**Kick-off: motorised five-digit hand**

University groups working on low-cost prostheses and grasping want a right hand that they can mount, drive and repair themselves. Commercial hands cost too much to risk in student experiments. We will build 50 a year.

**What it must do**
- Be adult-sized: at most 220 mm from wrist face to longest fingertip, 95 mm across the knuckles and 25 mm through the palm, leaving the thumb aside.
- Weigh no more than 250 g, without its supply.
- Hold 0.25 kg in a wrapped grasp, with fingers that settle round uneven objects.
- Close from flat to a fist, empty, within 4 s.
- Let the thumb stand clear, face the index finger or lie across the palm. The experimenter may set this by hand between grasps. The setting must hold against 3 N sideways at the thumb's tip.
- Survive a 1 m drop.

**What it connects to**
- The labs' arms and stands have a flat plate with two M3 screws, 20 mm apart. Nothing may be housed behind that plate.
- The supply is 6 V DC. The hand may draw 8.5 W at most.
- Commands come over a serial line at the wrist.

**Use**
- Dry indoor rooms, in sessions of an hour or two, with many short grasps.
- Whatever wears or breaks in the digits should be replaceable in the lab with hand tools.

**Money**
Aim for €150 in materials and bought parts per hand. There is no separate tooling budget, so any tool must pay for itself within that price in the first year.

**Who can make it**
We have mills, lathes, sheet-metal equipment, and resin, powder and filament printers. Our suppliers offer moulding, casting, wire forming, circuit boards and the usual catalogue parts.

# The design

### What a quarter of a kilo asks of a knuckle

The load is 0.25 × 9.81 = 2.45 N. If four drives share it equally, each carries 0.61 N at a finger pad. The middle finger is the worst case, because its pad lies 88 mm from the knuckle pin: 0.61 × 0.088 = 0.054 N m. Its own weight adds about 0.009 N m and its return spring 0.015. The knuckle therefore needs about 0.078 N m.

### Pull the fingers from the palm

A motor at every knuckle and outer joint would mean ten motors of 10 g. That is 60 g more than four, and would take a 211 g hand to 271 g, over the limit. Nothing may sit behind the wrist plate, so a forearm drive is out as well.

The motors therefore lie in the palm, and a 0.6 mm braided line closes both joints of each digit. A line fixes only the sum of the two angles. When one link meets an object the other closes on, which gives the grasp that settles round uneven shapes.

A second line could open the digit, but it would need its own winding and tensioning. A 1 mm elastic cord on the back does the job for about 0.012 N m at most knuckles. It lies 7 mm from a finger's knuckle pin and 7.4 mm from the next, while the line has the longer arm at the knuckle. The knuckle therefore closes first.

### Four motors for five digits

A held motor draws at most 6 V / (15 + 2.2 ohm) = 0.35 A through its winding and current shunt. Four draw 8.4 W. Five would draw 10.5 W, over the limit, and cost more. Thumb, index and middle finger get a motor each, and ring and little finger share the fourth. Their common line loops round a sliding balancer, so one closes on if the other is blocked.

The motors are N20 gearmotors, 12 × 10 mm. Three run at 30 rpm and give 0.06 N m steadily. On a 6.6 mm drum the line's centre lies at 3.6 mm, so it pulls 0.06 / 0.0036 = 17 N, or 44 N when the motor is held at 0.16 N m. Friction takes about 18% on the way to the index and middle knuckles. The line works 5.7 mm from the pin, which leaves 0.078 N m, only just what is needed.

Ring and little finger together ask an estimated 0.085 N m half open. On their spool a 30 rpm motor would give about 0.064 N m in a close grasp, where they ask 0.078. They get the 15 rpm version, which gives 0.086 there, at half the speed.

### The whole stroke within one turn

A finger takes 18.7 mm of line, or 298° of its spool. The pair's balancer takes 23 mm, or 306° of an 8 mm drum. Keeping this under one turn allows a plain stop: a 1.5 mm spring pin in the hub meets a rib in the palm, with 316° of free travel. The stop marks the open end, and motor current tells contact, so no encoders are bought.

The spools are turned aluminium. The outer end of each runs in a notch of the palm, which takes part of the side load off the gearbox.

### Hinges that print and need no bearings

Each hinge is a 7 mm tongue in a 7.6 mm fork. Two ball bearings at each of these ten hinges would be 20 more bought parts, for joints that turn slowly and through 90° at most. Pins cut from nylon filament cost almost nothing.

Knuckle pins are 3 mm, gripped in bores reamed to 2.95 mm. A plain one couldn't be pushed out past the next finger and would have to be drilled out. Each therefore has a head, 5 mm wide and 1.8 mm high, melted on in a drilled plate before the pin goes in. Pliers can pull it there. Outer joint pins are 1.75 mm, slide into 1.8 mm bores and are headed with a hot tip. V-shaped faces stop the digit closed, and flat faces behind the pin stop it open.

### A thumb set by hand

A motor for the thumb's swing would be the fifth again. Instead the thumb base ends in a 22 mm ball round a 3 mm pin, with notches at 0, 50 and 90°. A printed leaf guides a blunt tooth into them. A leaf that did the pressing too would be strained all the time and creep, so a bow of stainless strip beneath it presses with 37 N.

With 55° flanks and friction of 0.25, the hold is 37 × tan(35° + 14°) × 10.5 mm = 0.45 N m. The tip is about 115 mm from the swing pin, so that is 3.9 N.

### A palm in layers

The palm is 22 mm thick. A 7 mm back cover holds wires, board and ratchet. An 11.4 mm core holds the motors, and a 3.6 mm plate closes them in and roofs the line channels.

A knuckle pin reaches 16.6 mm in from its head, but the next finger's tongue stands only about 10 mm from the fork, even before that finger is hung. With all four knuckles on one piece, the inner pins could not go in. Index and middle finger therefore sit on a separate block that drops into the core by a dovetail.

### Why nearly everything is printed

There are 15 different plastic shapes. Even at €2,000 a mould, tooling would add 15 × 2,000 / 50 = €600 to each hand in the first year. Filament printing needs no tools. PETG is chosen over the more brittle PLA because of the drop.

Printing sets rules for the shapes:
- Links have flat backs, so their layers run lengthwise.
- Undercuts at the knuckles slope, so they need no support.
- Counterbores facing the bed are roofed with bridges.

One 2.2 × 9.5 mm self-tapping screw serves all 24 places.

Bare PETG is too slippery for a smooth can. The palm sides of the outer links, and the palm plate, are therefore brushed with 0.4 mm of soft polyurethane rubber, clear of joints, lines and screws. A worn coat can be brushed over in the lab.

### Wires that never cross a joint

One board lies against the core's back, with a microcontroller and four MOSFET bridges. Each motor has a two-wire lead with a keyed plug. The supply lead is clamped between plate and core at the wrist, and the command socket opens there too. Two brass M3 inserts, 20 mm apart, take the arm's screws.

With the inserts in the wrist face itself, a plate that covers that face would shut in both plug and lead. The core therefore ends in a foot, 32 mm wide and 8 mm long, which holds the inserts. The lead leaves beside it and needs 6.7 mm to turn. The command plug lies behind it, stands 1.3 mm out of the wrist and needs 3 mm more to be drawn.

The windings and shunts limit a held motor's current whatever the controller does. The controller also brakes a motor that stays loaded, or that has run one way for 8 s, because four motors held for good would heat the board too much for the PETG round it.

### Assembly and repair

1. Inserts, board, and ring and little fingers go onto the core.
2. The drives go in with their lines already knotted.
3. The thumb and its swing pin follow, then the cover with spring and ratchet.
4. The knuckle block, with its two fingers, drops in.
5. Balancer, guide pins and lines are laid in from above, and the plate is screwed on.
6. Each digit's line is drawn taut and clamped under a screw in the outer link. The elastics are knotted last.

Elastic knots lift out from the back. A new line needs the plate off. Unless it is the one that ring and little finger share, its drive must be lifted out too, because it is knotted behind the spool's flange.

A digit is changed whole, with its outer joint already pinned. Its line and elastic are undone and its knuckle pin is pulled by the head. For ring and middle finger the plate and the knuckle block come out first, with the lines and elastics of the block's two fingers undone.

### Check against the brief

- **Size:** met. About 201 mm long (limit 220), 89 mm across the knuckles (95), 22.4 mm through the palm (25).
- **Mass:** met at an estimated 211 g, against 250 g; to be weighed.
- **0.25 kg, wrapped:** to be tested. On paper a cradled load is just held, with nothing in hand at the middle finger. If that finger gives way, it needs the 15 rpm gearmotor, which has the same case and would give 0.104 N m. A smooth upright can is harder. The finger pads press about 2.3 N in all, and with the thumb side opposing them, bare PETG at a friction of 0.3 would carry 1.4 N of the 2.45 N. The controller soon brakes a motor at peak torque, so the friction must be well above 2.45 / (2 × 2.3) = 0.53, which leaves nothing in hand. If the rubber coat reaches 0.8 on a dry can, as soft rubber usually does, it carries 2 × 2.3 × 0.8 = 3.7 N. That friction is to be tested on a can.
- **Uneven objects:** met, by the lines and the balancer.
- **Flat to a fist in 4 s:** flat is missed, because the open fingers stay bent by 27 to 34° at the outer joint and 28 to 29° at the tip. Straight joints would take the spools past their 316° or leave a looser fist. Will the buyer accept this relaxed pose? The time is to be tested. It is 3.4 s at the motors' nominal speed, but the elastics slow them; by how much must be worked out from the 15 rpm motor's speed under load. The other digits take about half as long, so ring and little finger visibly lag.
- **Thumb settings, 3 N:** the three settings are met; the hold is to be tested. It comes to 3.9 N with the thumb's motor idle, but its line at peak pull can take up to 0.1 N m of that, which leaves about 3 N. If the thumb slips, the bow must press harder.
- **1 m drop:** to be tested.
- **Wrist plate:** met. The two screws fit, and the foot keeps even a plate that covers the whole wrist face 8 mm away from it, so the command plug and the supply lead come out sideways. The foot's length also leaves room for fingers that open flat, as the hand would then be about 217 mm long.
- **6 V, serial line:** met for the supply, as board and motors take 6 V. The serial line has its socket at the wrist, but its protocol and the controller's firmware aren't shown and must be written and tried.
- **8.5 W:** to be tested. The motors' 8.4 W and about 0.1 W for the controller leave no margin, and the winding resistance is still to be measured. If it is below 15 ohm, larger shunts must make up the difference. A motor reversed at speed briefly draws nearly twice as much, so the firmware must stop it first.
- **Dry rooms:** met. The joints are open to dust and water.
- **Sessions of an hour or two:** not shown. The heat of motors and board in the closed PETG palm must be worked out, then measured over two hours of grasps.
- **Many short grasps:** wear of lines, pins, gearboxes and rubber coat is to be tested.
- **Repair with hand tools:** met for lines and elastics, to be tested for a digit. A new knuckle pin is gripped over about 74 mm² at an estimated 12 MPa. With a friction of 0.25 it takes 74 × 12 × 0.25 = 220 N to pull, and its 7 mm² of nylon bear about 350 N. An outer joint's pin needs a drill and a hot tip, so spare digits go on whole.
- **€150:** not costed. Printing, four motors, filament pins, one self-tapping screw throughout and no encoders serve it, but the parts list must be priced for 50 hands before release.

Two weak spots remain. Without encoders, a part-closed pose in free air is only timed from the stop. Without brakes, gearbox friction alone holds a light grip. It must also keep 0.25 kg once the controller has braked the motors, which is to be tested; if it can't, the drives need a mechanical brake.

Not yet in the model that follows:
- A flat open hand, which holds up release until the buyer answers.

design.py (build123d, millimetres) builds the pieces and their assembly, and ends with product, the parts list, where each made piece names the folder of its shop programs. Its other words: bodies: what moves as one, the first standing still; joins: how the copies of a body hold; joints: a tree, each at 0 in the pose drawn; holds_by: the pair that keeps a setting, or hand, or load; flexible: thin and springy; stops: copies that meet at the end of a range; couples: gears, screws, belts and cables; cables: drawn only; order: each copy with the way it comes from, and how far; show: about six seconds of the product at work; stands: false if it is held, hung or bolted down; mounted: what a wall, door or bench holds; set: formed after fitting; bends: pressed aside as the other moves; in_place: wound, tied or threaded where it sits; yearly: how many are made in a year; spec: the ratings, loads, sizes and flows of such a product; drives: what moves each axis; tools: tool points with their payload. Part 1 of 2:

FILE: design.py
"""Five-digit printed tendon hand, right, with four gearmotors in the palm."""

from collections import namedtuple
from functools import cache
from math import acos, asin, atan2, cos, degrees, exp, radians, sin, tan

from build123d import *


LOW = (Align.CENTER, Align.CENTER, Align.MIN)
HIGH = (Align.CENTER, Align.CENTER, Align.MAX)
ACROSS = Rot(90, 0, 0)
FAR = 150  # reach of a cutting body
LAYER = 0.2
LEAD_IN = 0.4

# Palm. Its own axes: X toward the thumb, Y from the wrist to the fingers, Z from the back to the palm side.
WRIST_HEIGHT = 60
PALM_THICK = 22
CORE_BOTTOM, CORE_TOP = 7, 18.4  # joints of the plate stack
PIVOT_LEVEL = 14
PALM_OUTLINE = [(-30.3, -0.5), (30.5, -0.5), (38.5, 9), (56.5, 101), (-29, 101)]
WRIST_EDGE = PALM_OUTLINE[0][1]
CORNER_R, FACE_BEVEL, BACK_EDGE_BEVEL = 1.5, 0.6, 1.2
FLANK_R = 2  # the face rounds over into the edge between thumb and index finger
WEBS = [(-10, 76), (13, 77), (35, 78.5)]  # where the valleys between the knuckles begin
VALLEY_SLOPE = 30
PLATE_SETBACK = 5.4  # the plate ends this far before each knuckle pin, in a blunt edge
PLATE_CORNER, CORE_CORNER, COVER_CORNER = 52.6, 51.8, 53.4  # their corners under the index finger are broken, so that they print true
PLATE_SCREWS = [(47.3, 69), (27.5, 76), (26, 60), (20.5, 38), (-3, 54.5), (-3, 32), (-3, 5), (-25.3, 69.5), (-26, 27), (-26, 6.5)]
COVER_SCREWS = [(-26.2, 10.6), (16, 6.5), (34.5, 37), (-5, 77), (41, 60)]  # two stand beside the ratchet's spring
BLOCK_SCREWS = [(35.5, 76.5), (17, 84)]
PLATE_PEGS, COVER_PEGS = [(-10, 5), (34, 60)], [(34.5, 11), (33.5, 61)]
PEG_D, PEG_H, PEG_PLAY, PEG_SLOT = 3, 1.6, 0.3, 1
BLOCK_SEAM = 80
BLOCK_OUTLINE = [(WEBS[1][0], BLOCK_SEAM), (33, BLOCK_SEAM), (31, 72.5), (40, 72.5), (38, BLOCK_SEAM), (60, BLOCK_SEAM), (60, 110), (WEBS[1][0], 110)]
BLOCK_PLAY = 0.2
COVER_FLOOR = 1.6
COVER_ROOM = [(-28, 2), (14.4, 2), (14.4, 43), (32, 43), (32, 16), (37.5, 16), (48.6, 73), (31, 73), (31, 77.5), (13, 77.5), (13, 82), (6, 82),
              (6, 73), (-9, 73), (-9, 79), (-16.5, 79), (-16.5, 68), (-27.4, 68)]
COVER_POCKETS = [(34.5, 83, 13, 5)]  # middle and size
BOSS_D = 6.6
CORE_POCKETS = [(-17.7, 29, 6, 7.6), (-8.7, 29, 5, 7.6), (-24.4, 56.8, 6, 16.6), (-15, 61, 6.2, 25), (15.5, 39.2, 4.2, 9.6), (26.5, 40.2, 6, 5.6), (35, 67, 6, 6)]  # middles and sizes
FOOT_WIDTH, FOOT_LENGTH = 32, 8  # the core's foot keeps the arm's plate off the wrist face, so that plug and lead come out sideways
INSERTS, INSERT_LEVEL = (-10, 10), 12.7  # two M3 heat-set inserts in the foot take an arm or a stand
INSERT_D, INSERT_THREAD, INSERT_LENGTH, INSERT_DEPTH = 4, 3, 6, 7

# One screw throughout: 2.2 x 9.5, cutting its own thread.
SCREW_D, SCREW_LENGTH, SCREW_HEAD, SCREW_HEAD_H, SCREW_KEY = 2.2, 9.5, 4.2, 1.8, 1.5
PILOT_D, PILOT_DEPTH, CLEARANCE_D, SINK_D, SINK_DEPTH = 1.85, 10.4, 2.6, 4.7, 2
COVER_SINK = 4

# Hinges. ball, side: the knuckle's radius at its middle and its ends; lip: from the pin to the round that the line turns on; sweep: the V;
# elastic: from the pin to the floor of the elastic's groove. It lies nearer the knuckle's pin than the next, so the knuckle always closes first.
Hinge = namedtuple("Hinge", "ball side pin lip sweep elastic")
THICK_PIN, THIN_PIN = 3, 1.75  # nylon filament, measured and taken only within 0.02 of these sizes
CHEEK_BORE = {THICK_PIN: 2.95, THIN_PIN: 1.8}  # reamed, it grips the thick pin; drilled, it lets the thin one slide in, which its heads then hold
KNUCKLE_PIN_LENGTH, JOINT_PIN_LENGTH, SWING_PIN_LENGTH = 16.6, 15.4, 34
PULL_HEAD_D, PULL_HEAD_H = 5, 1.8  # a knuckle pin's head stands on the cheek, where pliers can pull it
PIN_HEAD_D, PIN_HEAD_LAND = 2.6, 0.2  # both ends of a joint pin are melted into countersinks, below the cheeks' faces
KNUCKLE = Hinge(6.2, 3.4, THICK_PIN, 8.8, 90, PIVOT_LEVEL - CORE_BOTTOM)
MIDDLE = Hinge(5.6, 2.6, THIN_PIN, 8.2, 90, 7.4)
THUMB_KNUCKLE = Hinge(6.2, 3.7, THICK_PIN, 8.8, 60, 5.8)
THUMB_END = Hinge(6, 3.4, THIN_PIN, 8.2, 80, 7.6)
TONGUE = 7
SIDE_PLAY, SOCKET_PLAY, PIN_PLAY = 0.3, 0.35, 0.25
CHEEK_PROUD, CHEEK_GAP = 0.2, 1.1
SEAM = 0.9  # the butt faces touch only behind the tongue
UNDERCUT = 38  # slope under a knuckle, so that it prints without support
LINE_D, LINE_BORE, LINE_GROOVE_DEPTH = 0.6, 1.8, 0.8
LIP_R, LIP_WIDTH = 1.2, 2
ELASTIC_D, ELASTIC_GROOVE = 1, 1.4
KNOT_D, KNOT_POCKET, KNOT_DEPTH = 3, 3.8, 3.4
PALM_KNOT, BASE_KNOT, OUTER_KNOT = 11, 30, 10  # from each knot to the nearest pin

# Links. Their own axes: X toward the tip, Y along the pins, Z toward the palm side.
# A section: its width, the distances from the pin to the palm side and to the back, its crown's height and its back's bevel.
Section = namedtuple("Section", "width top back crown bevel")
RIDGE = 2.4
# inner, middle, tip: lengths; rest: the bend of the open middle joint; bend: the fixed bend of the tip.
Digit = namedtuple("Digit", "inner middle tip rest bend root joint neck")
ROOT, JOINT, NECK = Section(17, 7.8, 9.4, 6.8, 2.6), Section(16.2, 6.4, 8.4, 6, 2.6), Section(15.5, 7, 8.4, 5.5, 4.5)
LONG = Digit(53.5, 32, 30, 27, 29, ROOT, JOINT, NECK)
MEDIUM = Digit(51, 28, 30, 27, 29, ROOT, JOINT, NECK)  # the index finger's outer link is the ring finger's
SHORT = Digit(44.5, 24, 30, 34, 28, ROOT._replace(width=16.4), JOINT._replace(width=15.4), Section(15, 6.6, 8.4, 5.5, 4.5))
WAIST_NARROW, WAIST_LOW = 0.8, 0.8  # a finger's inner link is drawn in at its middle
# A fingertip: share of its length, of the neck's width and of its thickness, and the lift of the section.
TIP_ROWS = [(-0.16, 0.98, 0.96, -0.6), (0.15, 1.03, 0.97, 0.3), (0.45, 1.07, 0.95, 1.2), (0.7, 1.04, 0.86, 1.7), (0.87, 0.86, 0.68, 1.9), (0.965, 0.53, 0.41, 2), (1, 0.16, 0.12, 2)]
CLAMP_D, CLAMP_DEPTH, CLAMP_SETBACK = 6.2, 2.2, 3  # the line's screw lies in the link's back, with room to wind the line round it
TUCK_D, TUCK_DEPTH, TUCK_SETBACK, TUCK_LEVEL = 3.6, 3.2, 1, 0  # the hole in the side of the bend takes the line's spare end
Finger = namedtuple("Finger", "size x y fan")
FINGERS = {"little": Finger(SHORT, -22, 83.5, -8), "ring": Finger(MEDIUM, 1.5, 87.5, -4), "middle": Finger(LONG, 24, 92.5, 1), "index": Finger(MEDIUM, 46, 90, 4.5)}

# Thumb. The base's own axes: Z along the swing pin, X outward, Y toward the back of the hand.
THUMB = Digit(38.5, 0, 0, 0, 0, Section(18, 11, 9, 6, 2), Section(17, 6.4, 9, 5, 2), None)
THUMB_TIP = [(-1, THUMB.joint), (9, Section(17, 7.4, 9, 5.5, 2)), (19, Section(16.5, 5.4, 9, 5.5, 2)), (29, Section(15, 1.8, 9, 5, 2)), (35, Section(12, -1.6, 9, 3.5, 1.8)), (38, Section(7, -5, 9, 2, 1))]
THUMB_CLAMP = 19
SWING_X, SWING_LEVEL, SWING_OPEN, SWING_RANGE = 25, 18, 12, 90
THUMB_REACH, THUMB_OFFSET, THUMB_HEIGHT, THUMB_RISE = 47, 7, 37, 28
BALL_R, BASE_FROM, BASE_TO, BAY_PLAY, MOUND_PLAY = 11, 5.6, 31, 0.4, 0.6  # the mound ends in a ball round the swing pin, which fills its socket at every setting
# The mound, in sections across X: foot and crest along the pin, height of the face over the pin,
# width and length of the heel's round and of the crown's, the round toward the palm, and the bevel of the back.
Mound = namedtuple("Mound", "x foot crest face heel_width heel crown_width crown under bevel")
MOUND = [Mound(0, 4, 32, BALL_R, 7, 12.5, 9, 9.6, 0.6, 0.6),
         Mound(4, 4, 32.2, 11.2, 7, 12.5, 9.1, 10, 0.6, 0.6),
         Mound(8, 4, 33.6, 12.5, 7, 12.5, 9.7, 11, 0.8, 1),
         Mound(12, 4, 36.2, 14.6, 7.2, 12.5, 10.4, 12, 1.2, 2.2),
         Mound(17, 5.4, 39, 17.4, 7.2, 12.5, 11, 13, 2, 3.8),
         Mound(23, 9.4, 41.6, 20.2, 6.8, 11.5, 11, 13, 3, 4.8),
         Mound(30, 14.6, 44, 22.5, 5.8, 9.5, 10.6, 11.5, 4.4, 4.8),
         Mound(37, 19.8, 46.4, 24.2, 4.8, 7.5, 9.8, 9, 5.6, 4),
         Mound(45, 25.6, 49.4, 25.9, 4, 5.8, 9.2, 7, 6.6, 3.2),
         Mound(54, 32.2, 53, 27.8, 3.6, 5, 9.2, 6.8, 6.8, 2.6)]
BACK_FLARE = 7  # the base's back falls away from the link's
REST_DEPTH, REST_SLOPE, RAMP_PLAY = 3.5, 14, 1.6  # the face that lies on the core when the thumb is open; the plate stays clear of it
BALL_SWEEP, STOP_FROM = 194, 24.6  # beyond its notches the ball keeps only its upper quarter, whose flat is the closed stop
SWING_PIN_FROM, RIM_PLAY, SWING_END_PLAY = 0.9, 0.5, 0.3  # the plate's rim shuts the swing pin in; its far end lies between core and plate, beside a screw
SEAT_WIDTH, SEAT_HEIGHT, SEAT_PLAY, SEAT_MOUTH = 9, 2.8, 0.2, 1  # an eye under the plate carries its wrist end; its flared mouth keeps the load off the edge
BAY_SIDE = [(8, BASE_FROM - BAY_PLAY), (12, 1), (30, 1), (30, 45), (17, 39.5), (9, 35), (5.4, BASE_TO + BAY_PLAY)]  # the room under the mound
SHOULDER = 6.8  # the mound's crest is flat this far from the pin, and passes the pin's seat
SWING_LIP = (1.5, -3.5)  # the line turns on a round beside the pin, on its palm side: its pull hardly swings the thumb
SWING_BEND = (9, -4.4)  # its bore runs level this far, under the flat of the crest
DETENTS, NOTCH_DEPTH, NOTCH_FLANK = (0, 50, SWING_RANGE), 0.9, 55  # open, facing the index finger, across the palm
LEAF_LENGTH, LEAF_WIDTH, LEAF_WAIST, LEAF_THICK, LEAF_PLAY, LEAF_SEAT, LEAF_Y = 38.4, 10, 9.2, 1.6, 0.4, 2.1, 21
LEAF_LEDGE = CORE_BOTTOM - LEAF_PLAY - LEAF_THICK
TOOTH_WIDTH, TOOTH_LENGTH, TOOTH_R = 5, 6.6, 1.5
BALL_WINDOW = (SWING_X, 18.7, 12, 12.4)  # through the core, under the ball: middle and size
SPRING_LENGTH, SPRING_CROWN, SPRING_FOOT, SPRING_THICK, SPRING_R = 33.4, 6, 2.5, 0.5, 2
SPRING_HEIGHT, SPRING_FREE = 3.2, 4  # as fitted; degrees that its legs are bent further

# Drives. N20 gearmotor, 12 x 10 with a 3 mm D shaft.
MOTOR_W, MOTOR_H, GEARBOX, CAN, TERMINAL, TERMINAL_PITCH = 12, 10, 9, 15, 3, 8
SHAFT_D, SHAFT_FLAT, SHAFT_LENGTH, MOTOR_BOSS, MOTOR_BOSS_H, MOTOR_THREADS = 3, 2.5, 10, 4, 0.8, 9
Gearing = namedtuple("Gearing", "rpm rated peak")
SINGLE_GEARING, PAIR_GEARING = Gearing(30, 0.06, 0.16), Gearing(15, 0.08, 0.18)  # the motor that pulls two fingers has the slower gearbox, in the same case
LINE_FRICTION, LINE_WRAP = 0.15, {"thumb": 200, "index": 75, "middle": 75, "ring": 160}  # degrees that a line turns, up to and over its knuckle
PAYLOAD = 0.25  # kg in a wrapped grasp
MOTOR_LEVEL, MOTOR_PLAY = CORE_TOP - MOTOR_H / 2, 0.2
MOTORS = {"thumb": (0.5, 40.5, 0), "index": (32, 49.5, -10), "middle": (19, 68, 0), "ring": (-16, 17.5, 180)}  # gearbox face and heading
SINGLES = ("thumb", "index", "middle")  # these have a motor each; the ring finger shares its motor with the little finger
WELL_LENGTH, WELL_WIDTH = 4, 9.8
DRUM_D, PAIR_DRUM_D, DRUM_WIDTH = 6.6, 8, 1.6  # as small as gives the whole stroke within one turn
FLANGE_D, FLANGE_THICK, HUB_D, HUB_LENGTH, JOURNAL_D, JOURNAL_LENGTH = 11, 0.8, 7, 3.6, 5, 2.4
SPOOL_START, SPOOL_CHAMFER, SPOOL_PLAY, FLANGE_PLAY, JOURNAL_PLAY, SHAFT_PLAY = 1.8, 0.3, 0.4, 0.3, 0.3, 0.02
HUB_FROM = 2 * FLANGE_THICK + DRUM_WIDTH
HUB_TO, HUB_PINS = HUB_FROM + HUB_LENGTH, HUB_FROM + HUB_LENGTH / 2
SPOOL_LENGTH, DRUM_AT, TROUGH_END = HUB_TO + JOURNAL_LENGTH, SPOOL_START + HUB_FROM / 2, SPOOL_START + HUB_TO + SPOOL_PLAY
SET_SCREW_D, SET_SCREW_PITCH, SET_SCREW_LENGTH, SET_SCREW_KEY = 2.5, 0.45, 2.5, 1.3
STOP_PIN_D, STOP_PIN_LENGTH, STOP_PIN_WALL, STOP_PIN_SLOT = 1.5, 4, 0.3, 0.18  # ISO 8752
STOP_ANGLE, STOP_RIB_R = 22, 4  # the pin meets a rib under the hub this far from plumb: there the digit is open and its line just taut
TIE_D, TIE_LIFT = 1, 0.55  # the line is knotted behind this hole in the flange, and lies once round the drum
LINE_LEVEL, WAY_WIDTH, WAY_FROM, WAY_TO, WAY_END = 19.1, 2.2, 16.8, 20.4, 5
GUIDE_D, GUIDE_LENGTH, THUMB_LINE_Y, THUMB_LINE_LEVEL, THUMB_WAY_FLOOR = 3, 10, 29, 17.4, 14.4
GUIDE_REACH = (GUIDE_D + LINE_D) / 2
GUIDE = (MOTORS["thumb"][0] + DRUM_AT + GUIDE_REACH, THUMB_LINE_Y + GUIDE_REACH)
RING_GUIDE_SETBACK, RING_GUIDE_TOP = 9.2, 20.2
LIFTER = (*CORE_POCKETS[0][:2], LINE_LEVEL - GUIDE_REACH)  # a lying pin carries the pair's line clear over the thumb's motor
BALANCER_WIDTH, BALANCER_LENGTH, BALANCER_THICK, BALANCER_PLAY = 8.4, 7.8, 4.6, 0.3
BALANCER_TAIL = 3  # its sloping tail runs out over the thumb's motor
BALANCER_TRAVEL, BALANCER_STROKE = 23.4, 23  # the track's, and what two closed fingers take of it
TRACK_X, TRACK_FROM, TRACK_FLOOR = -15, 44.4, 15.4
BALANCER_Y = TRACK_FROM + BALANCER_TRAVEL + BALANCER_LENGTH  # its front, with the fingers open
LOOP_R, LOOP_GROOVE, LOOP_SETBACK, LOOP_FLARE, LOOP_LEVEL = 2.4, 1.2, 1.8, 12, LINE_LEVEL - TRACK_FLOOR
TIE_SLOT, TIE_WALL, TIE_POCKET, TIE_SINK = 0.8, 1.2, 2.2, 0.6  # where the motor's line is knotted into the balancer

# Board and leads. The board lies against the back of the core.
BOARD_OUTLINE = [(-22, 2.4), (-10.5, 2.4), (-10.5, -0.4), (-1.5, -0.4), (-1.5, 2.4), (8.3, 2.4), (8.3, 47), (2.5, 47), (2.5, 60.8), (-22, 60.8)]
BOARD_THICK, BOARD_R = 1, 1
BOARD_SCREWS, BOARD_HOLE = [(3.8, 7), (-1.5, 50)], 2.7
SOCKETS = {"thumb": (-17.8, 60, 0), "middle": (-10.4, 60, 0), "index": (7.5, 33.7, -90), "ring": (7.5, 26.3, -90)}  # mouth and heading
COMMAND_SOCKET, PORT_WIDTH = (-6, 0.2, 180), 10  # on a tab of the board, so that its plug stands out of the wrist
SOCKET_DEPTH, SOCKET_HEIGHT, SOCKET_PITCH, PLUG_THICK, PLUG_ENTRY, PLUG_GRIP = 4.25, 2.9, 1, 1.8, 3, 2  # JST SH
PLUG_TIGHT, MOTOR_WIRE_D, LEAD_D = 0.04, 0.7, 1.5
# Places and headings that each motor's red and black wire pass on the way to its plug.
MOTOR_WIRES = {
    "thumb": ([((-25.3, 48, 4.9), (0, 1, 0)), ((-25.3, 62, 4.9), (0, 1, 0)), ((-21.8, 65.5, 4.7), (1, 0, 0))],
              [((-25.3, 41.5, 3.4), (0, 1, 0)), ((-25.3, 62, 3.4), (0, 1, 0)), ((-21.3, 66.5, 3.9), (1, 0, 0))]),
    "middle": ([((-10, 71, 4.8), (-1, -0.4, 0)), ((-11.4, 67, 4.7), (0, -1, 0))],
               [((-5.6, 68, 3.2), (0.2, 1, -0.2)), ((-8, 70.8, 2.6), (-1, 0, 0)), ((-10.2, 68, 3), (0, -1, 0.2))]),
    "index": ([((11.5, 54, 3.4), (1, -1, 0)), ((13.4, 46, 3), (0, -1, 0)), ((13.4, 37.9, 3.2), (0, -1, 0.1))],
              [((9.8, 47.5, 4.7), (1, -1, 0)), ((13, 41, 5.2), (0, -1, 0)), ((13, 36.7, 5.2), (0, -1, 0))]),
    "ring": ([((12.6, 17.6, 5), (0.4, 1, 0)), ((13.4, 23.1, 5.2), (0, 1, 0))],
             [((9, 17.6, 3.2), (-0.1, -1, -0.2)), ((11.3, 15, 2.6), (1, 0, 0)), ((13.7, 17.6, 2.6), (0, 1, 0)), ((13.4, 22.1, 3.2), (-0.2, 1, 0.25))]),
}
LEAD_X, LEAD_CLAMP, LEAD_SQUEEZE = -21.3, 3.5, 0.3
INLET, INLET_PLAY = (-18.3, 6.7), 0.6  # the lead's socket stands on the board's other face, in a well of the core
INLET_SIZE, INLET_WALL, INLET_FLOOR, INLET_MATED, INLET_PITCH, INLET_ROW = (5.9, 4.5, 6), 0.5, 1.2, 8, 2, 0.55  # JST PH
INLET_POST_WIDTH, INLET_NOTCH_WIDTH, INLET_NOTCH_DEPTH = 9, 5, 3.4  # a post of the cover backs the board there, on three sides of the socket's legs
LEAD_ASIDE = 5.2  # below the wrist face the lead turns aside, over the arm's plate
LEAD_END = (-44, 8)
SUPPLY_PLUG = (6, 3.6, 14)  # JST RCY

HAND = Pos(0, PALM_THICK, WRIST_HEIGHT) * Rot(90, 0, 0)
SWING_SEAT = Pos(SWING_X, 0, SWING_LEVEL) * Rot(-90, 0, 0)
REST = Pos(Y=REST_DEPTH) * Rot(0, 0, -REST_SLOPE)
THUMB_SEAT = Rot(0, 0, -SWING_OPEN) * Pos(THUMB_REACH, -THUMB_OFFSET, THUMB_HEIGHT) * Rot(0, -THUMB_RISE, 0)
BOARD_SEAT = Pos(0, 0, CORE_BOTTOM) * Rot(0, 180, 0)


def at(frame, x=0, y=0, z=0):
    return (frame * Pos(x, y, z)).position


def flexed(angle):
    return Rot(0, -angle, 0)


def knuckle_seat(finger):
    return Pos(finger.x, finger.y, PIVOT_LEVEL) * Rot(0, 0, 90 - finger.fan)


def middle_seat(size):
    return Pos(size.inner, 0, size.joint.back - size.root.back) * flexed(size.rest / 2)


def drive_seat(name):
    x, y, heading = MOTORS[name]
    return Pos(x, y, MOTOR_LEVEL) * Rot(0, 0, heading)


def socket_seat(x, y, heading):
    return Pos(x, y, CORE_BOTTOM - BOARD_THICK) * Rot(0, 0, heading) * Rot(0, 180, 0)


def lip_angle(hinge):
    return radians(hinge.sweep / 2) + asin(LIP_R / hinge.lip)


def mouth(seat, hinge, way, below=LIP_R + LINE_BORE / 2):
    """Under the lip of the link that lies toward the tip (way 1) or the wrist (way -1)."""
    return at(seat, way * hinge.lip * sin(lip_angle(hinge)), 0, hinge.lip * cos(lip_angle(hinge)) - below)


def palm_mouth(name):
    return at(knuckle_seat(FINGERS[name]), -WAY_END, 0, LINE_LEVEL - PIVOT_LEVEL)


def ring_guide():
    """The pin that turns the pair's line into the ring finger."""
    return at(knuckle_seat(FINGERS["ring"]), -RING_GUIDE_SETBACK, GUIDE_REACH, RING_GUIDE_TOP - PIVOT_LEVEL)


def wind_radius(name):
    return ((PAIR_DRUM_D if name == "ring" else DRUM_D) + LINE_D) / 2


def spool_top(name):
    return at(drive_seat(name), DRUM_AT, 0, wind_radius(name))


def clamp_seat(size):
    """The seat of the screw that holds the line, with Z out of the link's back."""
    return Pos(THUMB_CLAMP if size is THUMB else size.middle - CLAMP_SETBACK, 0, CLAMP_DEPTH - size.joint.back) * Rot(180, 0, 0)


def line_end(size):
    return at(clamp_seat(size), (LINE_D - CLAMP_D) / 2)


def base_back():
    """The back of the thumb base, from the seam toward the wrist."""
    return THUMB_SEAT * Pos(1, 0, -THUMB.root.back) * flexed(BACK_FLARE)


def base_groove():
    """The elastic's groove in the thumb base, with its floor half a knot's pocket above Z = 0. That floor runs in line
    with the inner link's, so the taut cord stays down at the knuckle and the knuckle closes first"""
    fall = degrees(atan2(THUMB_END.elastic - THUMB_KNUCKLE.elastic, THUMB.inner))
    return THUMB_SEAT * Pos(Z=-THUMB_KNUCKLE.elastic) * flexed(-fall) * Pos(Z=-KNOT_DEPTH / 2)


# Features that the digits share


def link_section(x, section, ridged=False):
    half, foot, shoulder, bevel = section.width / 2, -section.back, section.top - section.crown, section.bevel
    rise = section.top - 0.45 * section.crown
    with BuildSketch(Plane.YZ.offset(x)) as sketch:
        with BuildLine():
            Polyline((half, shoulder), (half, foot + bevel), (half - bevel, foot), (bevel - half, foot), (-half, foot + bevel), (-half, shoulder))
            if ridged:
                Polyline((-half, shoulder), (-RIDGE / 2, section.top), (RIDGE / 2, section.top), (half, shoulder))
            else:
                Bezier((-half, shoulder), (-half, rise), (-0.5 * half, section.top), (0, section.top))
                Bezier((0, section.top), (0.5 * half, section.top), (half, rise), (half, shoulder))
        make_face()
    return sketch.sketch


@cache
def spindle(hinge, width, play=0):
    half = width / 2 + CHEEK_PROUD
    with BuildPart() as part:
        with BuildSketch():
            with BuildLine():
                ThreePointArc((hinge.side + play, -half), (hinge.ball + play, 0), (hinge.side + play, half))
                Polyline((hinge.side + play, half), (0, half), (0, -half), (hinge.side + play, -half))
            make_face()
        revolve(axis=Axis.Y)
    return part.part


@cache
def hinge_relief(hinge, width, way, fork):
    """What a link gives up at a hinge: all beyond its V face and butt face, and the socket of the other link's knuckle."""
    reach = FAR / 4
    with BuildPart() as socket:
        add(spindle(hinge, width, SOCKET_PLAY))
        if fork:
            Box(FAR, TONGUE + 2 * SIDE_PLAY, FAR, mode=Mode.INTERSECT)
        else:
            Cylinder(hinge.side + CHEEK_GAP, FAR, rotation=(90, 0, 0))
            Box(FAR, TONGUE, FAR, mode=Mode.SUBTRACT)
    with BuildPart() as part:
        with BuildSketch(Plane.XZ):
            corners = [(0, 0), (way * reach * tan(radians(hinge.sweep / 2)), reach), (-way * reach, reach), (-way * reach, -reach), (0, -reach)]
            Polygon(*corners[::way], align=None)
        extrude(amount=FAR / 2, both=True)
        if fork:
            with Locations(*[(0, side * (reach + TONGUE / 2 + SIDE_PLAY), 0) for side in (-1, 1)]):
                Box(2 * SEAM, 2 * reach, reach, align=HIGH)
        add(socket.part)
    return part.part


@cache
def knuckle(hinge, width, way, fork):
    """The two cheeks of a fork, or a tongue with its groove for the line. A cheek stands on a chin, so its eye keeps its wall all round."""
    slope, run = radians(UNDERCUT), 20
    foot = -(hinge.side - LAYER / 2 + SEAM * sin(slope)) / cos(slope) if fork else -hinge.ball
    with BuildPart() as part:
        add(spindle(hinge, width))
        if fork:
            with BuildSketch(Plane.XZ):
                corners = [(0, 0), (way * foot * tan(slope), foot), (way * SEAM, foot), (way * SEAM, 0)]
                Polygon(*corners[::way], align=None)
            extrude(amount=width / 2 + CHEEK_PROUD, both=True)
            Box(FAR, TONGUE + 2 * SIDE_PLAY, FAR, mode=Mode.SUBTRACT)
        else:
            Box(FAR, TONGUE, FAR, mode=Mode.INTERSECT)
            Torus(hinge.ball - LINE_GROOVE_DEPTH + LINE_BORE / 2, LINE_BORE / 2, rotation=(90, 0, -50), mode=Mode.SUBTRACT)
        with BuildSketch(Plane.XZ):
            corners = [(way * SEAM, foot), (way * (SEAM - run), foot + run * tan(slope)), (-way * run, -run), (way * SEAM, -run)]
            Polygon(*corners[::way], align=None)
        extrude(amount=FAR / 2, both=True, mode=Mode.SUBTRACT)
    return part.part


@cache
def pin_bore(d, length):
    """A bore along Y with a lead-in at each end."""
    r, half = d / 2, length / 2
    with BuildPart() as part:
        with BuildSketch():
            Polygon((0, -half - 0.1), (r + LEAD_IN + 0.1, -half - 0.1), (r, LEAD_IN - half), (r, half - LEAD_IN), (r + LEAD_IN + 0.1, half + 0.1), (0, half + 0.1), align=None)
        revolve(axis=Axis.Y)
    return part.part


@cache
def headed_pin(length):
    """A thin pin along Z with a countersunk head at each end. Drawn longer than the joint pin, it cuts the seats of the heads."""
    shank, head, rim = THIN_PIN / 2, PIN_HEAD_D / 2, JOINT_PIN_LENGTH / 2 - PIN_HEAD_LAND
    half = [(shank, rim - head + shank), (head, rim), (head, length / 2), (0, length / 2)]
    with BuildPart() as part:
        with BuildSketch(Plane.XZ):
            Polygon(*[(r, -z) for r, z in half[::-1]], *half, align=None)
        revolve(axis=Axis.Z)
    return part.part


@cache
def lip_slot(hinge, way):
    """Opens the bore's mouth toward the palm side, and leaves a round for the line to turn on."""
    centre, foot, half = mouth(Location(), hinge, way, 0), mouth(Location(), hinge, way), radians(hinge.sweep / 2)
    outside = (centre.X - way * (LIP_R + 0.5) * cos(half), centre.Z + (LIP_R + 0.5) * sin(half))
    with BuildPart() as part:
        with BuildSketch(Plane.XZ):
            Polygon(*[(0, 0), (foot.X, foot.Z - 0.3), (centre.X, centre.Z), outside][::way], align=None)
            Circle(hinge.ball - LINE_GROOVE_DEPTH - 0.1, mode=Mode.SUBTRACT)
            with Locations((centre.X, centre.Z)):
                Circle(LIP_R + 0.1, mode=Mode.SUBTRACT)
        extrude(amount=LIP_WIDTH / 2, both=True)
    return part.part


def add_hinge(seat, hinge, width, way, fork):
    add(seat * hinge_relief(hinge, width, way, fork), mode=Mode.SUBTRACT)
    add(seat * knuckle(hinge, width, way, fork))
    add(seat * lip_slot(hinge, way), mode=Mode.SUBTRACT)
    if fork:
        inside, outside = TONGUE / 2 + SIDE_PLAY, width / 2 + CHEEK_PROUD
        add([seat * Pos(Y=side * (inside + outside) / 2) * pin_bore(CHEEK_BORE[hinge.pin], outside - inside) for side in (-1, 1)], mode=Mode.SUBTRACT)
        if hinge.pin == THIN_PIN:
            add(seat * ACROSS * headed_pin(2 * outside + 1), mode=Mode.SUBTRACT)
    else:
        add(seat * pin_bore(hinge.pin + PIN_PLAY, TONGUE), mode=Mode.SUBTRACT)


def line_bore(start, end, before=2.5, after=2.5):
    way = (end - start).normalized()
    with BuildPart() as part:
        with BuildSketch(Plane(start - way * before, z_dir=way)):
            Circle(LINE_BORE / 2)
        extrude(amount=(end - start).length + before + after)
    return part.part


def elastic_way(start, end, knot=False, below=4):
    """A groove along X in a back that lies on Z = 0. Each end is a place and a depth; the knot's pocket is at the second."""
    near, far = sorted((start, end))
    with BuildPart() as part:
        with BuildSketch(Plane.XZ):
            Polygon((near[0], -below), (far[0], -below), far, near, align=None)
        extrude(amount=ELASTIC_GROOVE / 2, both=True)
        if knot:
            with Locations((end[0], 0, -below)):
                Cylinder(KNOT_POCKET / 2, max(KNOT_DEPTH, end[1]) + below, align=LOW)
    return part.part


@cache
def screw_sink(through, bridged=False, d=SINK_D, hole=CLEARANCE_D):
    """The counterbore over a screw's seat at Z = 0, and its hole. One that opens toward the print bed is roofed by two layers of bridges."""
    with BuildPart() as part:
        Cylinder(d / 2, CORE_BOTTOM, align=LOW)
        if bridged:
            gap = max(hole, SCREW_D) + 0.1
            with BuildSketch():
                Circle(d / 2)
                Rectangle(d + 1, gap, mode=Mode.INTERSECT)
            extrude(amount=-LAYER)
            Box(gap, gap, 2 * LAYER, align=HIGH)
        Cylinder(hole / 2, through, align=HIGH)
    return part.part


@cache
def screw_pilot(start):
    """The pilot for a screw seated at Z = 0, in a piece that begins `start` below the seat."""
    with BuildPart() as part:
        with BuildSketch(Plane.XZ):
            r = PILOT_D / 2
            Polygon((0, 0.1 - start), (0, -PILOT_DEPTH), (r, -PILOT_DEPTH), (r, -start - LEAD_IN), (r + LEAD_IN + 0.1, 0.1 - start), align=None)
        revolve(axis=Axis.Z)
    return part.part


def inner_link(size, first, second, waist=True):
    far_seat = middle_seat(size)
    far = size.joint._replace(top=size.joint.top + far_seat.position.Z, back=size.root.back)
    middle = Section(*[(a + b) / 2 for a, b in zip(size.root, far)])
    if waist:
        middle = middle._replace(width=middle.width - WAIST_NARROW, top=middle.top - WAIST_LOW)
    with BuildPart() as part:
        loft([link_section(-1, size.root), link_section(size.inner / 2 + 1.5, middle), link_section(size.inner + 4, far)])
        add_hinge(Location(), first, size.root.width, 1, True)
        add_hinge(far_seat, second, size.joint.width, -1, True)
        add(line_bore(mouth(Location(), first, 1), mouth(far_seat, second, -1)), mode=Mode.SUBTRACT)
        add(Pos(Z=-size.root.back) * elastic_way((-1, size.root.back - first.elastic), (size.inner + 4, size.joint.back - second.elastic)), mode=Mode.SUBTRACT)
    return part.part


def fingertip(size):
    neck = size.neck
    with BuildPart() as part:
        for along, wide, thick, lift in TIP_ROWS:
            with BuildSketch(Plane.YZ.offset(along * size.tip)):
                with Locations((0, lift)):
                    Ellipse(wide * neck.width / 2, thick * (neck.top + neck.back) / 2)
        loft()
    return part.part


def add_outer_fittings(size, hinge):
    seat, depth = flexed(-size.rest / 2), size.joint.back - hinge.elastic
    add_hinge(seat, hinge, size.joint.width, 1, False)
    add([clamp_seat(size) * screw_sink(PILOT_DEPTH, True, CLAMP_D, PILOT_D), line_bore(mouth(seat, hinge, 1), line_end(size), 1.5, 1.5)], mode=Mode.SUBTRACT)
    add(Pos(Z=-size.joint.back) * elastic_way((-OUTER_KNOT, depth), (OUTER_KNOT, depth), knot=True), mode=Mode.SUBTRACT)


def crook(size):
    return Pos(size.middle, 0, (size.neck.top - size.neck.back) / 2)


def outer_link(size):
    mitre = Plane(crook(size) * flexed(size.bend / 2) * Rot(0, 90, 0))
    tip = split(crook(size) * flexed(size.bend) * fingertip(size), mitre, Keep.TOP)
    with BuildPart() as part:
        loft([link_section(-5, size.joint, True), link_section(size.middle + 4, size.neck, True)], ruled=True)
        split(bisect_by=mitre, keep=Keep.BOTTOM)
        add(tip)
        add_outer_fittings(size, MIDDLE)
        with Locations((size.middle - TUCK_SETBACK, -size.neck.width / 2, TUCK_LEVEL)):
            Cylinder(TUCK_D / 2, 2 * TUCK_DEPTH, rotation=(90, 0, 0), mode=Mode.SUBTRACT)
    return part.part


# Digits


def make_long_inner_link():
    return inner_link(LONG, KNUCKLE, MIDDLE)


def make_medium_inner_link():
    return inner_link(MEDIUM, KNUCKLE, MIDDLE)


def make_short_inner_link():
    return inner_link(SHORT, KNUCKLE, MIDDLE)


def make_long_outer_link():
    return outer_link(LONG)


def make_medium_outer_link():
    return outer_link(MEDIUM)


def make_short_outer_link():
    return outer_link(SHORT)


def make_thumb_inner_link():
    return inner_link(THUMB, THUMB_KNUCKLE, THUMB_END, waist=False)


def make_thumb_outer_link():
    with BuildPart() as part:
        loft([link_section(x, section) for x, section in THUMB_TIP])
        add_outer_fittings(THUMB, THUMB_END)
    return part.part


def beside_swing_pin(gap):
    """A place between the swing pin and the round that the line turns on, `gap` off the round."""
    return Vector(SWING_LIP[0] + 0.5, SWING_LIP[1] + LIP_R + gap, THUMB_LINE_Y)


def mound_curves(row, grow=0):
    """The heel, the face and the crown of one section, as (Y, Z): from the foot round the palm side to the crest."""
    face, foot, crest = -row.face - grow, row.foot - grow, row.crest + grow
    heel, crown, apex = row.foot + row.heel, row.crest - row.crown, row.crown_width - row.face
    Bezier((face + row.heel_width, foot), (face + 0.4 * row.heel_width, foot + 0.38 * row.heel), (face, heel - 0.4 * row.heel), (face, heel))
    Line((face, heel), (face, crown))
    Bezier((face, crown), (face, crest - 0.45 * row.crown), (apex - 0.5 * row.crown_width, crest), (apex, crest))
    return (face + row.heel_width, foot), (apex, crest)


def mound_section(row):
    under = REST_DEPTH - row.x * tan(radians(REST_SLOPE))
    with BuildSketch(Plane.YZ.offset(row.x)) as sketch:
        with BuildLine():
            start, (apex, crest) = mound_curves(row)
            Bezier((apex, crest), ((apex + under) / 2, crest), (under, crest - 0.45 * row.under), (under, crest - row.under))
            Polyline((under, crest - row.under), (under, row.foot + row.bevel), (under - row.bevel, row.foot), start)
        make_face()
    return sketch.sketch


def ball_section(grow=0):
    """Half of the ball, in the plane of the mound's first section."""
    with BuildSketch(Plane.YZ) as sketch:
        with BuildLine():
            start, end = mound_curves(MOUND[0], grow)
            Polyline(end, (0, end[1]), (0, start[1]), start)
        make_face()
    return sketch.sketch


def make_thumb_base():
    inner, wall, bend = (Align.MAX, Align.MAX, Align.MIN), SWING_LIP[0] - LIP_R, Vector(*SWING_BEND, THUMB_LINE_Y)
    with BuildPart() as part:
        loft([mound_section(row) for row in MOUND])
        split(bisect_by=Plane(base_back()), keep=Keep.TOP)
        revolve(ball_section(), -Axis.Z, BALL_SWEEP)
        with BuildSketch(Plane.XY.offset(STOP_FROM)):
            Polygon((-FAR, 0), (0, 0), (0, REST_DEPTH), (BALL_R, REST_DEPTH - BALL_R * tan(radians(REST_SLOPE)) + LAYER), (BALL_R, FAR), (-FAR, FAR), align=None)
            Circle(REST_DEPTH + LAYER / 2, mode=Mode.SUBTRACT)
        extrude(amount=FAR, mode=Mode.SUBTRACT)
        split(bisect_by=Plane.XY.offset(BASE_FROM), keep=Keep.TOP)
        with BuildSketch(Plane.XZ):
            Polygon((-FAR, BASE_TO), (SHOULDER, BASE_TO), (SHOULDER + FAR, BASE_TO + FAR), (-FAR, BASE_TO + FAR), align=None)
        extrude(amount=FAR, both=True, mode=Mode.SUBTRACT)
        with Locations((wall, 0, THUMB_LINE_Y - LINE_BORE / 2)):  # the line passes the ball's end
            Box(FAR, FAR, FAR, align=inner, mode=Mode.SUBTRACT)
        with BuildSketch(Plane.XY.offset(THUMB_LINE_Y - LINE_BORE / 2)):
            Polygon((0, SWING_LIP[1]), SWING_LIP, (SWING_LIP[0], 0), (0, 0), align=None)
            with Locations(SWING_LIP):
                Circle(LIP_R - 0.05, mode=Mode.SUBTRACT)
        extrude(amount=LINE_BORE + LAYER, mode=Mode.SUBTRACT)
        with BuildSketch():
            with Locations(*[Rot(0, 0, 90 + swing) * Pos(BALL_R - NOTCH_DEPTH, 0) for swing in DETENTS]):
                Polygon((0, 0), *[(2 * NOTCH_DEPTH, side * 2 * NOTCH_DEPTH * tan(radians(NOTCH_FLANK))) for side in (-1, 1)], align=None)
        extrude(amount=STOP_FROM, mode=Mode.SUBTRACT)
        add(Pos(Z=(BASE_FROM + BASE_TO) / 2) * Rot(90, 0, 0) * pin_bore(THICK_PIN + PIN_PLAY, BASE_TO - BASE_FROM), mode=Mode.SUBTRACT)
        add_hinge(THUMB_SEAT, THUMB_KNUCKLE, THUMB.root.width, -1, False)
        add([line_bore(beside_swing_pin(LINE_BORE / 2 - 0.1), bend, 0.7, 0), line_bore(bend, mouth(THUMB_SEAT, THUMB_KNUCKLE, -1), 0, 1.5)], mode=Mode.SUBTRACT)
        with Locations(bend):
            Sphere(LINE_BORE / 2 + LAYER, mode=Mode.SUBTRACT)
        add(base_groove() * elastic_way((3, KNOT_DEPTH / 2), (-BASE_KNOT, KNOT_DEPTH / 2), knot=True, below=THUMB.root.back), mode=Mode.SUBTRACT)
    return part.part


def pin(d, length):
    with BuildPart() as part:
        Cylinder(d / 2, length)
    return part.part


def make_knuckle_pin():
    """Its head is melted on before it goes in, and seats at Z = 0."""
    with BuildPart() as part:
        Cylinder(THICK_PIN / 2, KNUCKLE_PIN_LENGTH, align=HIGH)
        Cylinder(PULL_HEAD_D / 2, PULL_HEAD_H, align=LOW)
    return part.part


def make_joint_pin():
    """As staked. It goes in as a plain length of filament."""
    return headed_pin(JOINT_PIN_LENGTH)


def make_swing_pin():
    return pin(THICK_PIN, SWING_PIN_LENGTH)


# Palm


@cache
def thumb_ramp():
    """The room under the thumb's mound. Its floor is the open stop."""
    with BuildPart() as part:
        with BuildSketch(Plane.XZ):
            Polygon((0, BASE_FROM - BAY_PLAY), *BAY_SIDE, (0, BASE_TO + BAY_PLAY), align=None)
        extrude(amount=PALM_THICK, both=True)
        split(bisect_by=Plane(REST * Pos(Y=LAYER / 2) * ACROSS), keep=Keep.TOP)  # the base lies on the crests of the layers
    return SWING_SEAT * part.part


def thumb_socket():
    """The room of the mound's ball. The shelf at its far end is the closed stop."""
    with BuildPart() as part:
        revolve(ball_section(BAY_PLAY), Axis.Z)
        with BuildSketch(Plane.XY.offset(STOP_FROM + BAY_PLAY)):
            Rectangle(FAR, FAR, align=(Align.MIN, Align.CENTER))
            Circle(REST_DEPTH + BAY_PLAY, mode=Mode.SUBTRACT)
        extrude(amount=FAR, mode=Mode.SUBTRACT)
        extrude(Rot(0, 0, -90) * ball_section(MOUND_PLAY), amount=PALM_THICK, dir=(0, -1, 0))
        with Locations((0, 0, BASE_FROM - BAY_PLAY)):
            Box(FAR, FAR, BASE_TO - BASE_FROM + 2 * BAY_PLAY, align=LOW, mode=Mode.INTERSECT)
    return SWING_SEAT * part.part


def finger_lines():
    """The straight runs of line between plate and core, each from behind its spool; the thumb's from its guide pin.
    The pair's swings sideways as the balancer slides, so it has a run to each end of the travel."""
    ends = [(name, palm_mouth(name)) for name in ("index", "middle")] + [("ring", Vector(TRACK_X, TRACK_FROM + travel, LINE_LEVEL)) for travel in (0, BALANCER_TRAVEL)]
    thumb = (Vector(GUIDE[0] + GUIDE_D, THUMB_LINE_Y), Vector(SWING_X - BALL_R / 2, THUMB_LINE_Y))
    return [thumb, *[(spool_top(name) - (end - spool_top(name)).normalized() * HUB_D / 2, end) for name, end in ends]]


def track_side(rear, front, floor, top):
    """The side view of the balancer, and of its track."""
    return [(front, floor), (front, top), (rear, top), (rear, floor + BALANCER_TAIL), (rear + BALANCER_TAIL, floor)]


def line_ways():
    """Channels for the lines, the fan in which the pair's line swings as the balancer slides, and the cradle of the lying pin."""
    little, guide, rear = palm_mouth("little"), ring_guide(), TRACK_FROM + BALANCER_TAIL
    past_guide = guide + Vector(GUIDE_REACH, -0.5)
    with BuildPart() as part:
        with BuildSketch(Plane.XY.offset(WAY_FROM)):
            for start, end in [*finger_lines(), (past_guide, palm_mouth("ring"))]:
                run = Vector(end.X - start.X, end.Y - start.Y)
                with Locations(((start.X + end.X) / 2, (start.Y + end.Y) / 2)):
                    SlotCenterToCenter(run.length + 1, WAY_WIDTH, rotation=degrees(atan2(run.Y, run.X)))
            left, right = little.X - WAY_WIDTH / 2, little.X + WAY_WIDTH / 2
            Polygon((TRACK_X - LOOP_R - 1, rear), (TRACK_X + LOOP_R + 1, rear), (past_guide.X + 0.6, past_guide.Y - 1.2), (past_guide.X, guide.Y), (guide.X, guide.Y),
                    (TRACK_X, BALANCER_Y - 0.5), (right, little.Y + 1.5), (left, little.Y + 1.5), (left, little.Y - 1), align=None)
            with Locations((guide.X, guide.Y)):
                Circle(GUIDE_D / 2 + PIN_PLAY)
        extrude(amount=WAY_TO - WAY_FROM)
        with BuildSketch(Plane.YZ.offset(TRACK_X)):
            Polygon(*track_side(TRACK_FROM, BALANCER_Y, TRACK_FLOOR, WAY_TO), align=None)
        extrude(amount=BALANCER_WIDTH / 2 + BALANCER_PLAY, both=True)
        with Locations(Pos(LIFTER) * Pos(Z=-GUIDE_D / 2)):
            Box(GUIDE_LENGTH + 2 * PIN_PLAY, GUIDE_D + PIN_PLAY, GUIDE_D + LAYER, align=LOW)
    return part.part


@cache
def palm_skin():
    """The whole palm with its four knuckle seats; plate, core, block and cover are cut from it."""
    bounds = [-FAR / 2, *[x for x, _ in WEBS], FAR / 2]
    with BuildPart() as part:
        with BuildSketch() as outline:
            Polygon(*PALM_OUTLINE, align=None)
            fillet(outline.vertices(), CORNER_R)
        extrude(amount=PALM_THICK)
        chamfer(part.edges().group_by(Axis.Z)[-1], FACE_BEVEL)
        chamfer(part.edges().group_by(Axis.Z)[0], BACK_EDGE_BEVEL)
        for finger, left, right in zip(FINGERS.values(), bounds, bounds[1:]):
            with BuildPart(mode=Mode.SUBTRACT):
                add(knuckle_seat(finger) * hinge_relief(KNUCKLE, finger.size.root.width, -1, False))
                with BuildSketch(Plane(knuckle_seat(finger) * Rot(90, 0, 0))):
                    back = -finger.size.root.back
                    Polygon((0, back), (-CORE_BOTTOM, back - CORE_BOTTOM), (0, back - CORE_BOTTOM), align=None)  # the back falls to the finger's
                extrude(amount=FAR / 2, both=True)
                with Locations(knuckle_seat(finger) * Pos(Z=CORE_TOP - PIVOT_LEVEL)):
                    Box(2 * PLATE_SETBACK, FAR, FAR, align=LOW)
                with Locations(((left + right) / 2, finger.y, 0)):
                    Box(right - left, FAR, FAR, mode=Mode.INTERSECT)
        for x, y in WEBS:
            with BuildSketch(Plane(Pos(x, y, PALM_THICK) * Rot(-90 - VALLEY_SLOPE, 0, 0))):
                Polygon((0, 0), (-7, -7), (7, -7), align=None)
            extrude(amount=PALM_THICK, mode=Mode.SUBTRACT)
        add([thumb_socket(), thumb_ramp(), line_ways()], mode=Mode.SUBTRACT)
    return part.part


def add_palm_layer(bottom, top):
    add(palm_skin())
    with Locations((0, FAR / 4, bottom)):
        Box(FAR, FAR, top - bottom, align=LOW, mode=Mode.INTERSECT)


def add_tongues(*names):
    for finger in (FINGERS[name] for name in names):
        add(knuckle_seat(finger) * knuckle(KNUCKLE, finger.size.root.width, -1, False))
        add(knuckle_seat(finger) * pin_bore(KNUCKLE.pin + PIN_PLAY, TONGUE), mode=Mode.SUBTRACT)


def guide_seats():
    return [Pos(*GUIDE, CORE_TOP - GUIDE_LENGTH), Pos(ring_guide() - Vector(0, 0, GUIDE_LENGTH))]


def plate_screw_seats():
    return [Pos(x, y, PALM_THICK - SINK_DEPTH) for x, y in PLATE_SCREWS]


def back_screw_seats(places, level=COVER_SINK):
    return [Pos(x, y, level) * Rot(180, 0, 0) for x, y in places]


def peg_holes(places, level):
    """A round hole that locates, and a slot that clocks."""
    (x0, y0), (x1, y1) = places
    with BuildPart() as part:
        with BuildSketch(Plane.XY.offset(level)):
            with Locations((x0, y0)):
                Circle((PEG_D + PEG_PLAY) / 2)
            with Locations((x1, y1)):
                SlotCenterToCenter(PEG_SLOT, PEG_D + PEG_PLAY, rotation=degrees(atan2(y1 - y0, x1 - x0)))
        extrude(amount=PEG_H + 2 * LAYER)
    return part.part

def swing_seat(start, end, play=0):
    """The boss on the core that makes the swing pin's eye, or its room under the plate."""
    with BuildPart() as part:
        with BuildSketch(Plane.XZ.offset(-start)):
            with Locations((SWING_X, CORE_TOP)):
                Trapezoid(SEAT_WIDTH + 3 * play, SEAT_HEIGHT + play, 70, align=(Align.CENTER, Align.MIN))
        extrude(amount=start - end)
    return part.part


def swing_bore(start):
    """The swing pin's bore, from `start` to its blind end."""
    with BuildPart() as part:
        with Locations((SWING_X, start, SWING_LEVEL)):
            Cylinder((THICK_PIN + PIN_PLAY) / 2, SWING_PIN_FROM + SWING_PIN_LENGTH + SWING_END_PLAY - start, rotation=(-90, 0, 0), align=LOW)
    return part.part


def make_palm_plate():
    with BuildPart() as part:
        add_palm_layer(CORE_TOP, PALM_THICK + 1)
        split(bisect_by=Plane.YZ.offset(PLATE_CORNER), keep=Keep.BOTTOM)
        start, end = (Vector(x, y, PALM_THICK) for x, y in PALM_OUTLINE[2:4])
        with BuildSketch(Plane(end, x_dir=(end - start).cross(Vector(0, 0, 1)), z_dir=start - end)):
            Rectangle(2 * FLANK_R, 2 * FLANK_R)
            with Locations((-FLANK_R, -FLANK_R)):
                Circle(FLANK_R, mode=Mode.SUBTRACT)
        extrude(amount=(end - start).length, mode=Mode.SUBTRACT)
        add(Pos(Z=-RAMP_PLAY) * thumb_ramp(), mode=Mode.SUBTRACT)
        with Locations(*[drive_seat(name) * Pos(X=TROUGH_END / 2) for name in MOTORS]):  # too close over the flanges for a slack line to pass
            Box(TROUGH_END, HUB_D, FLANGE_D + 2 * FLANGE_PLAY, mode=Mode.SUBTRACT)
        add([swing_seat(SWING_PIN_FROM - RIM_PLAY, BASE_TO, SEAT_PLAY), swing_bore(BASE_TO)], mode=Mode.SUBTRACT)
        add(peg_holes(PLATE_PEGS, CORE_TOP), mode=Mode.SUBTRACT)
        add([seat * screw_sink(SINK_DEPTH) for seat in plate_screw_seats()], mode=Mode.SUBTRACT)
    return part.part


@cache
def drive_pocket():
    """Bay for one motor and its spool, with the shaft along X; a well behind the terminals leads to the board."""
    body = GEARBOX + CAN
    troughs = [(FLANGE_D + 2 * FLANGE_PLAY, TROUGH_END), (JOURNAL_D + JOURNAL_PLAY, TROUGH_END + JOURNAL_LENGTH)]
    rib = [(depth * tan(radians(STOP_ANGLE)) - STOP_PIN_D / 2 / cos(radians(STOP_ANGLE)), -depth) for depth in (FLANGE_D, STOP_RIB_R)]
    with BuildPart() as part:
        with Locations((-body / 2, 0, -MOTOR_H / 2)):
            Box(body + MOTOR_PLAY, MOTOR_W + MOTOR_PLAY, MOTOR_H + 1, align=LOW)
        with BuildSketch(Plane.XY.offset(MOTOR_H / 2 - LEAD_IN)):
            with Locations((-body / 2, 0)):
                Rectangle(body + MOTOR_PLAY, MOTOR_W + MOTOR_PLAY)
        extrude(amount=LEAD_IN + 0.1, taper=-30)
        with Locations((-body - WELL_LENGTH / 2 + 0.2, 0, 0)):
            Box(WELL_LENGTH + 0.4, WELL_WIDTH, PALM_THICK, mode=Mode.ADD)
        for d, length in troughs:
            with BuildSketch(Plane.YZ):
                with Locations((0, d)):
                    SlotCenterToCenter(2 * d, d, rotation=90)
            extrude(amount=length)
        with BuildSketch(Plane.YZ.offset(TROUGH_END)):  # the rib that the stop pin meets
            Polygon(*rib, *[(-y, z) for y, z in rib[::-1]], align=None)
        extrude(amount=-HUB_LENGTH, mode=Mode.SUBTRACT)
    return part.part


def add_pegs(places, level):
    with BuildPart() as peg:
        Cylinder(PEG_D / 2, PEG_H, align=LOW)
        chamfer(peg.edges().sort_by(Axis.Z)[-1], LEAD_IN)
    add([Pos(x, y, level) * peg.part for x, y in places])


def cut_pockets(pockets, floor, roof=PALM_THICK):
    with BuildSketch(Plane.XY.offset(floor)) as plan:
        for x, y, width, length in pockets:
            with Locations((x, y)):
                RectangleRounded(width, length, 1.5)
    extrude(plan.sketch, amount=roof - floor, mode=Mode.SUBTRACT)


def insert_seats():
    return [Pos(x, WRIST_EDGE - FOOT_LENGTH, INSERT_LEVEL) * ACROSS for x in INSERTS]


def make_palm_core():
    line_x = GUIDE[0] - GUIDE_REACH
    with BuildPart() as part:
        add_palm_layer(CORE_BOTTOM, CORE_TOP)
        with BuildSketch():
            Polygon(*BLOCK_OUTLINE, align=None)
            offset(amount=BLOCK_PLAY, kind=Kind.INTERSECTION)
        extrude(amount=PALM_THICK, mode=Mode.SUBTRACT)
        split(bisect_by=Plane.YZ.offset(CORE_CORNER), keep=Keep.BOTTOM)
        with Locations((0, WRIST_EDGE + 1, CORE_BOTTOM)):  # the foot
            Box(FOOT_WIDTH, FOOT_LENGTH + 1, CORE_TOP - CORE_BOTTOM, align=(Align.CENTER, Align.MAX, Align.MIN))
        add_tongues("little", "ring")
        add([drive_seat(name) * drive_pocket() for name in MOTORS], mode=Mode.SUBTRACT)
        with BuildSketch(Plane.XY.offset(THUMB_WAY_FLOOR)):  # the thumb's line, round the guide pin
            with BuildLine():
                FilletPolyline((line_x - 0.4, MOTORS["thumb"][1]), (line_x - 0.4, THUMB_LINE_Y - 0.2), (SWING_X - BALL_R / 2, THUMB_LINE_Y - 0.2), radius=2.2)
            trace(line_width=LINE_BORE)
        extrude(amount=PALM_THICK, mode=Mode.SUBTRACT)
        with Locations(*guide_seats()):
            Cylinder((GUIDE_D + PIN_PLAY) / 2, PALM_THICK, align=LOW, mode=Mode.SUBTRACT)
        add(swing_seat(SWING_PIN_FROM, BASE_FROM - BAY_PLAY))
        add(swing_bore(WRIST_EDGE), mode=Mode.SUBTRACT)
        with Locations(*[(SWING_X, y, SWING_LEVEL) for y in (WRIST_EDGE, BASE_TO + BAY_PLAY)]):
            Cone((THICK_PIN + PIN_PLAY) / 2 + LEAD_IN, THICK_PIN / 2, LEAD_IN + PIN_PLAY / 2, rotation=(-90, 0, 0), align=LOW, mode=Mode.SUBTRACT)
        with Locations((SWING_X, BASE_FROM - BAY_PLAY, SWING_LEVEL)):
            Cone((THICK_PIN + PIN_PLAY) / 2 + LEAD_IN, (THICK_PIN + PIN_PLAY) / 2, SEAT_MOUTH, rotation=(90, 0, 0), align=LOW, mode=Mode.SUBTRACT)
        with Locations(*insert_seats()):
            Cylinder(INSERT_D / 2, INSERT_DEPTH, align=HIGH, mode=Mode.SUBTRACT)
            Cone(INSERT_D / 2 - 0.1, INSERT_D / 2 + LEAD_IN, LEAD_IN + 0.1, align=HIGH, mode=Mode.SUBTRACT)
        cut_pockets([*CORE_POCKETS, BALL_WINDOW], 0)
        with Locations((LEAD_X, WRIST_EDGE, CORE_TOP)):  # the plate clamps the lead in this groove
            Box(2 * LEAD_D + LEAD_SQUEEZE, 2 * LEAD_CLAMP + 1, LEAD_D - LEAD_SQUEEZE, align=HIGH, mode=Mode.SUBTRACT)
        with BuildSketch():  # the well for the lead's socket and plug
            left, right = LEAD_X - LEAD_D - LEAD_SQUEEZE, INLET[0] + INLET_SIZE[0] / 2 + INLET_PLAY
            near, far = WRIST_EDGE + LEAD_CLAMP, INLET[1] + INLET_SIZE[1] / 2 + INLET_PLAY
            with Locations(((left + right) / 2, (near + far) / 2)):
                RectangleRounded(right - left, far - near, 0.8)
        extrude(amount=PALM_THICK, mode=Mode.SUBTRACT)
        add([seat * screw_pilot(PALM_THICK - SINK_DEPTH - CORE_TOP) for seat in plate_screw_seats()], mode=Mode.SUBTRACT)
        add([seat * screw_pilot(CORE_BOTTOM - COVER_SINK) for seat in back_screw_seats(COVER_SCREWS)], mode=Mode.SUBTRACT)
        add([seat * screw_pilot(BOARD_THICK) for seat in back_screw_seats(BOARD_SCREWS, CORE_BOTTOM - BOARD_THICK)], mode=Mode.SUBTRACT)
        add(peg_holes(COVER_PEGS, CORE_BOTTOM), mode=Mode.SUBTRACT)
        add_pegs(PLATE_PEGS, CORE_TOP)
    return part.part


def make_knuckle_block():
    """Carries the index and middle fingers; it comes out so that the inner knuckle pins can go in."""
    with BuildPart() as part:
        add_palm_layer(CORE_BOTTOM, CORE_TOP)
        with BuildSketch():
            Polygon(*BLOCK_OUTLINE, align=None)
        extrude(amount=PALM_THICK, mode=Mode.INTERSECT)
        add_tongues("middle", "index")
        add([seat * screw_pilot(CORE_BOTTOM - COVER_SINK) for seat in back_screw_seats(BLOCK_SCREWS)], mode=Mode.SUBTRACT)
    return part.part
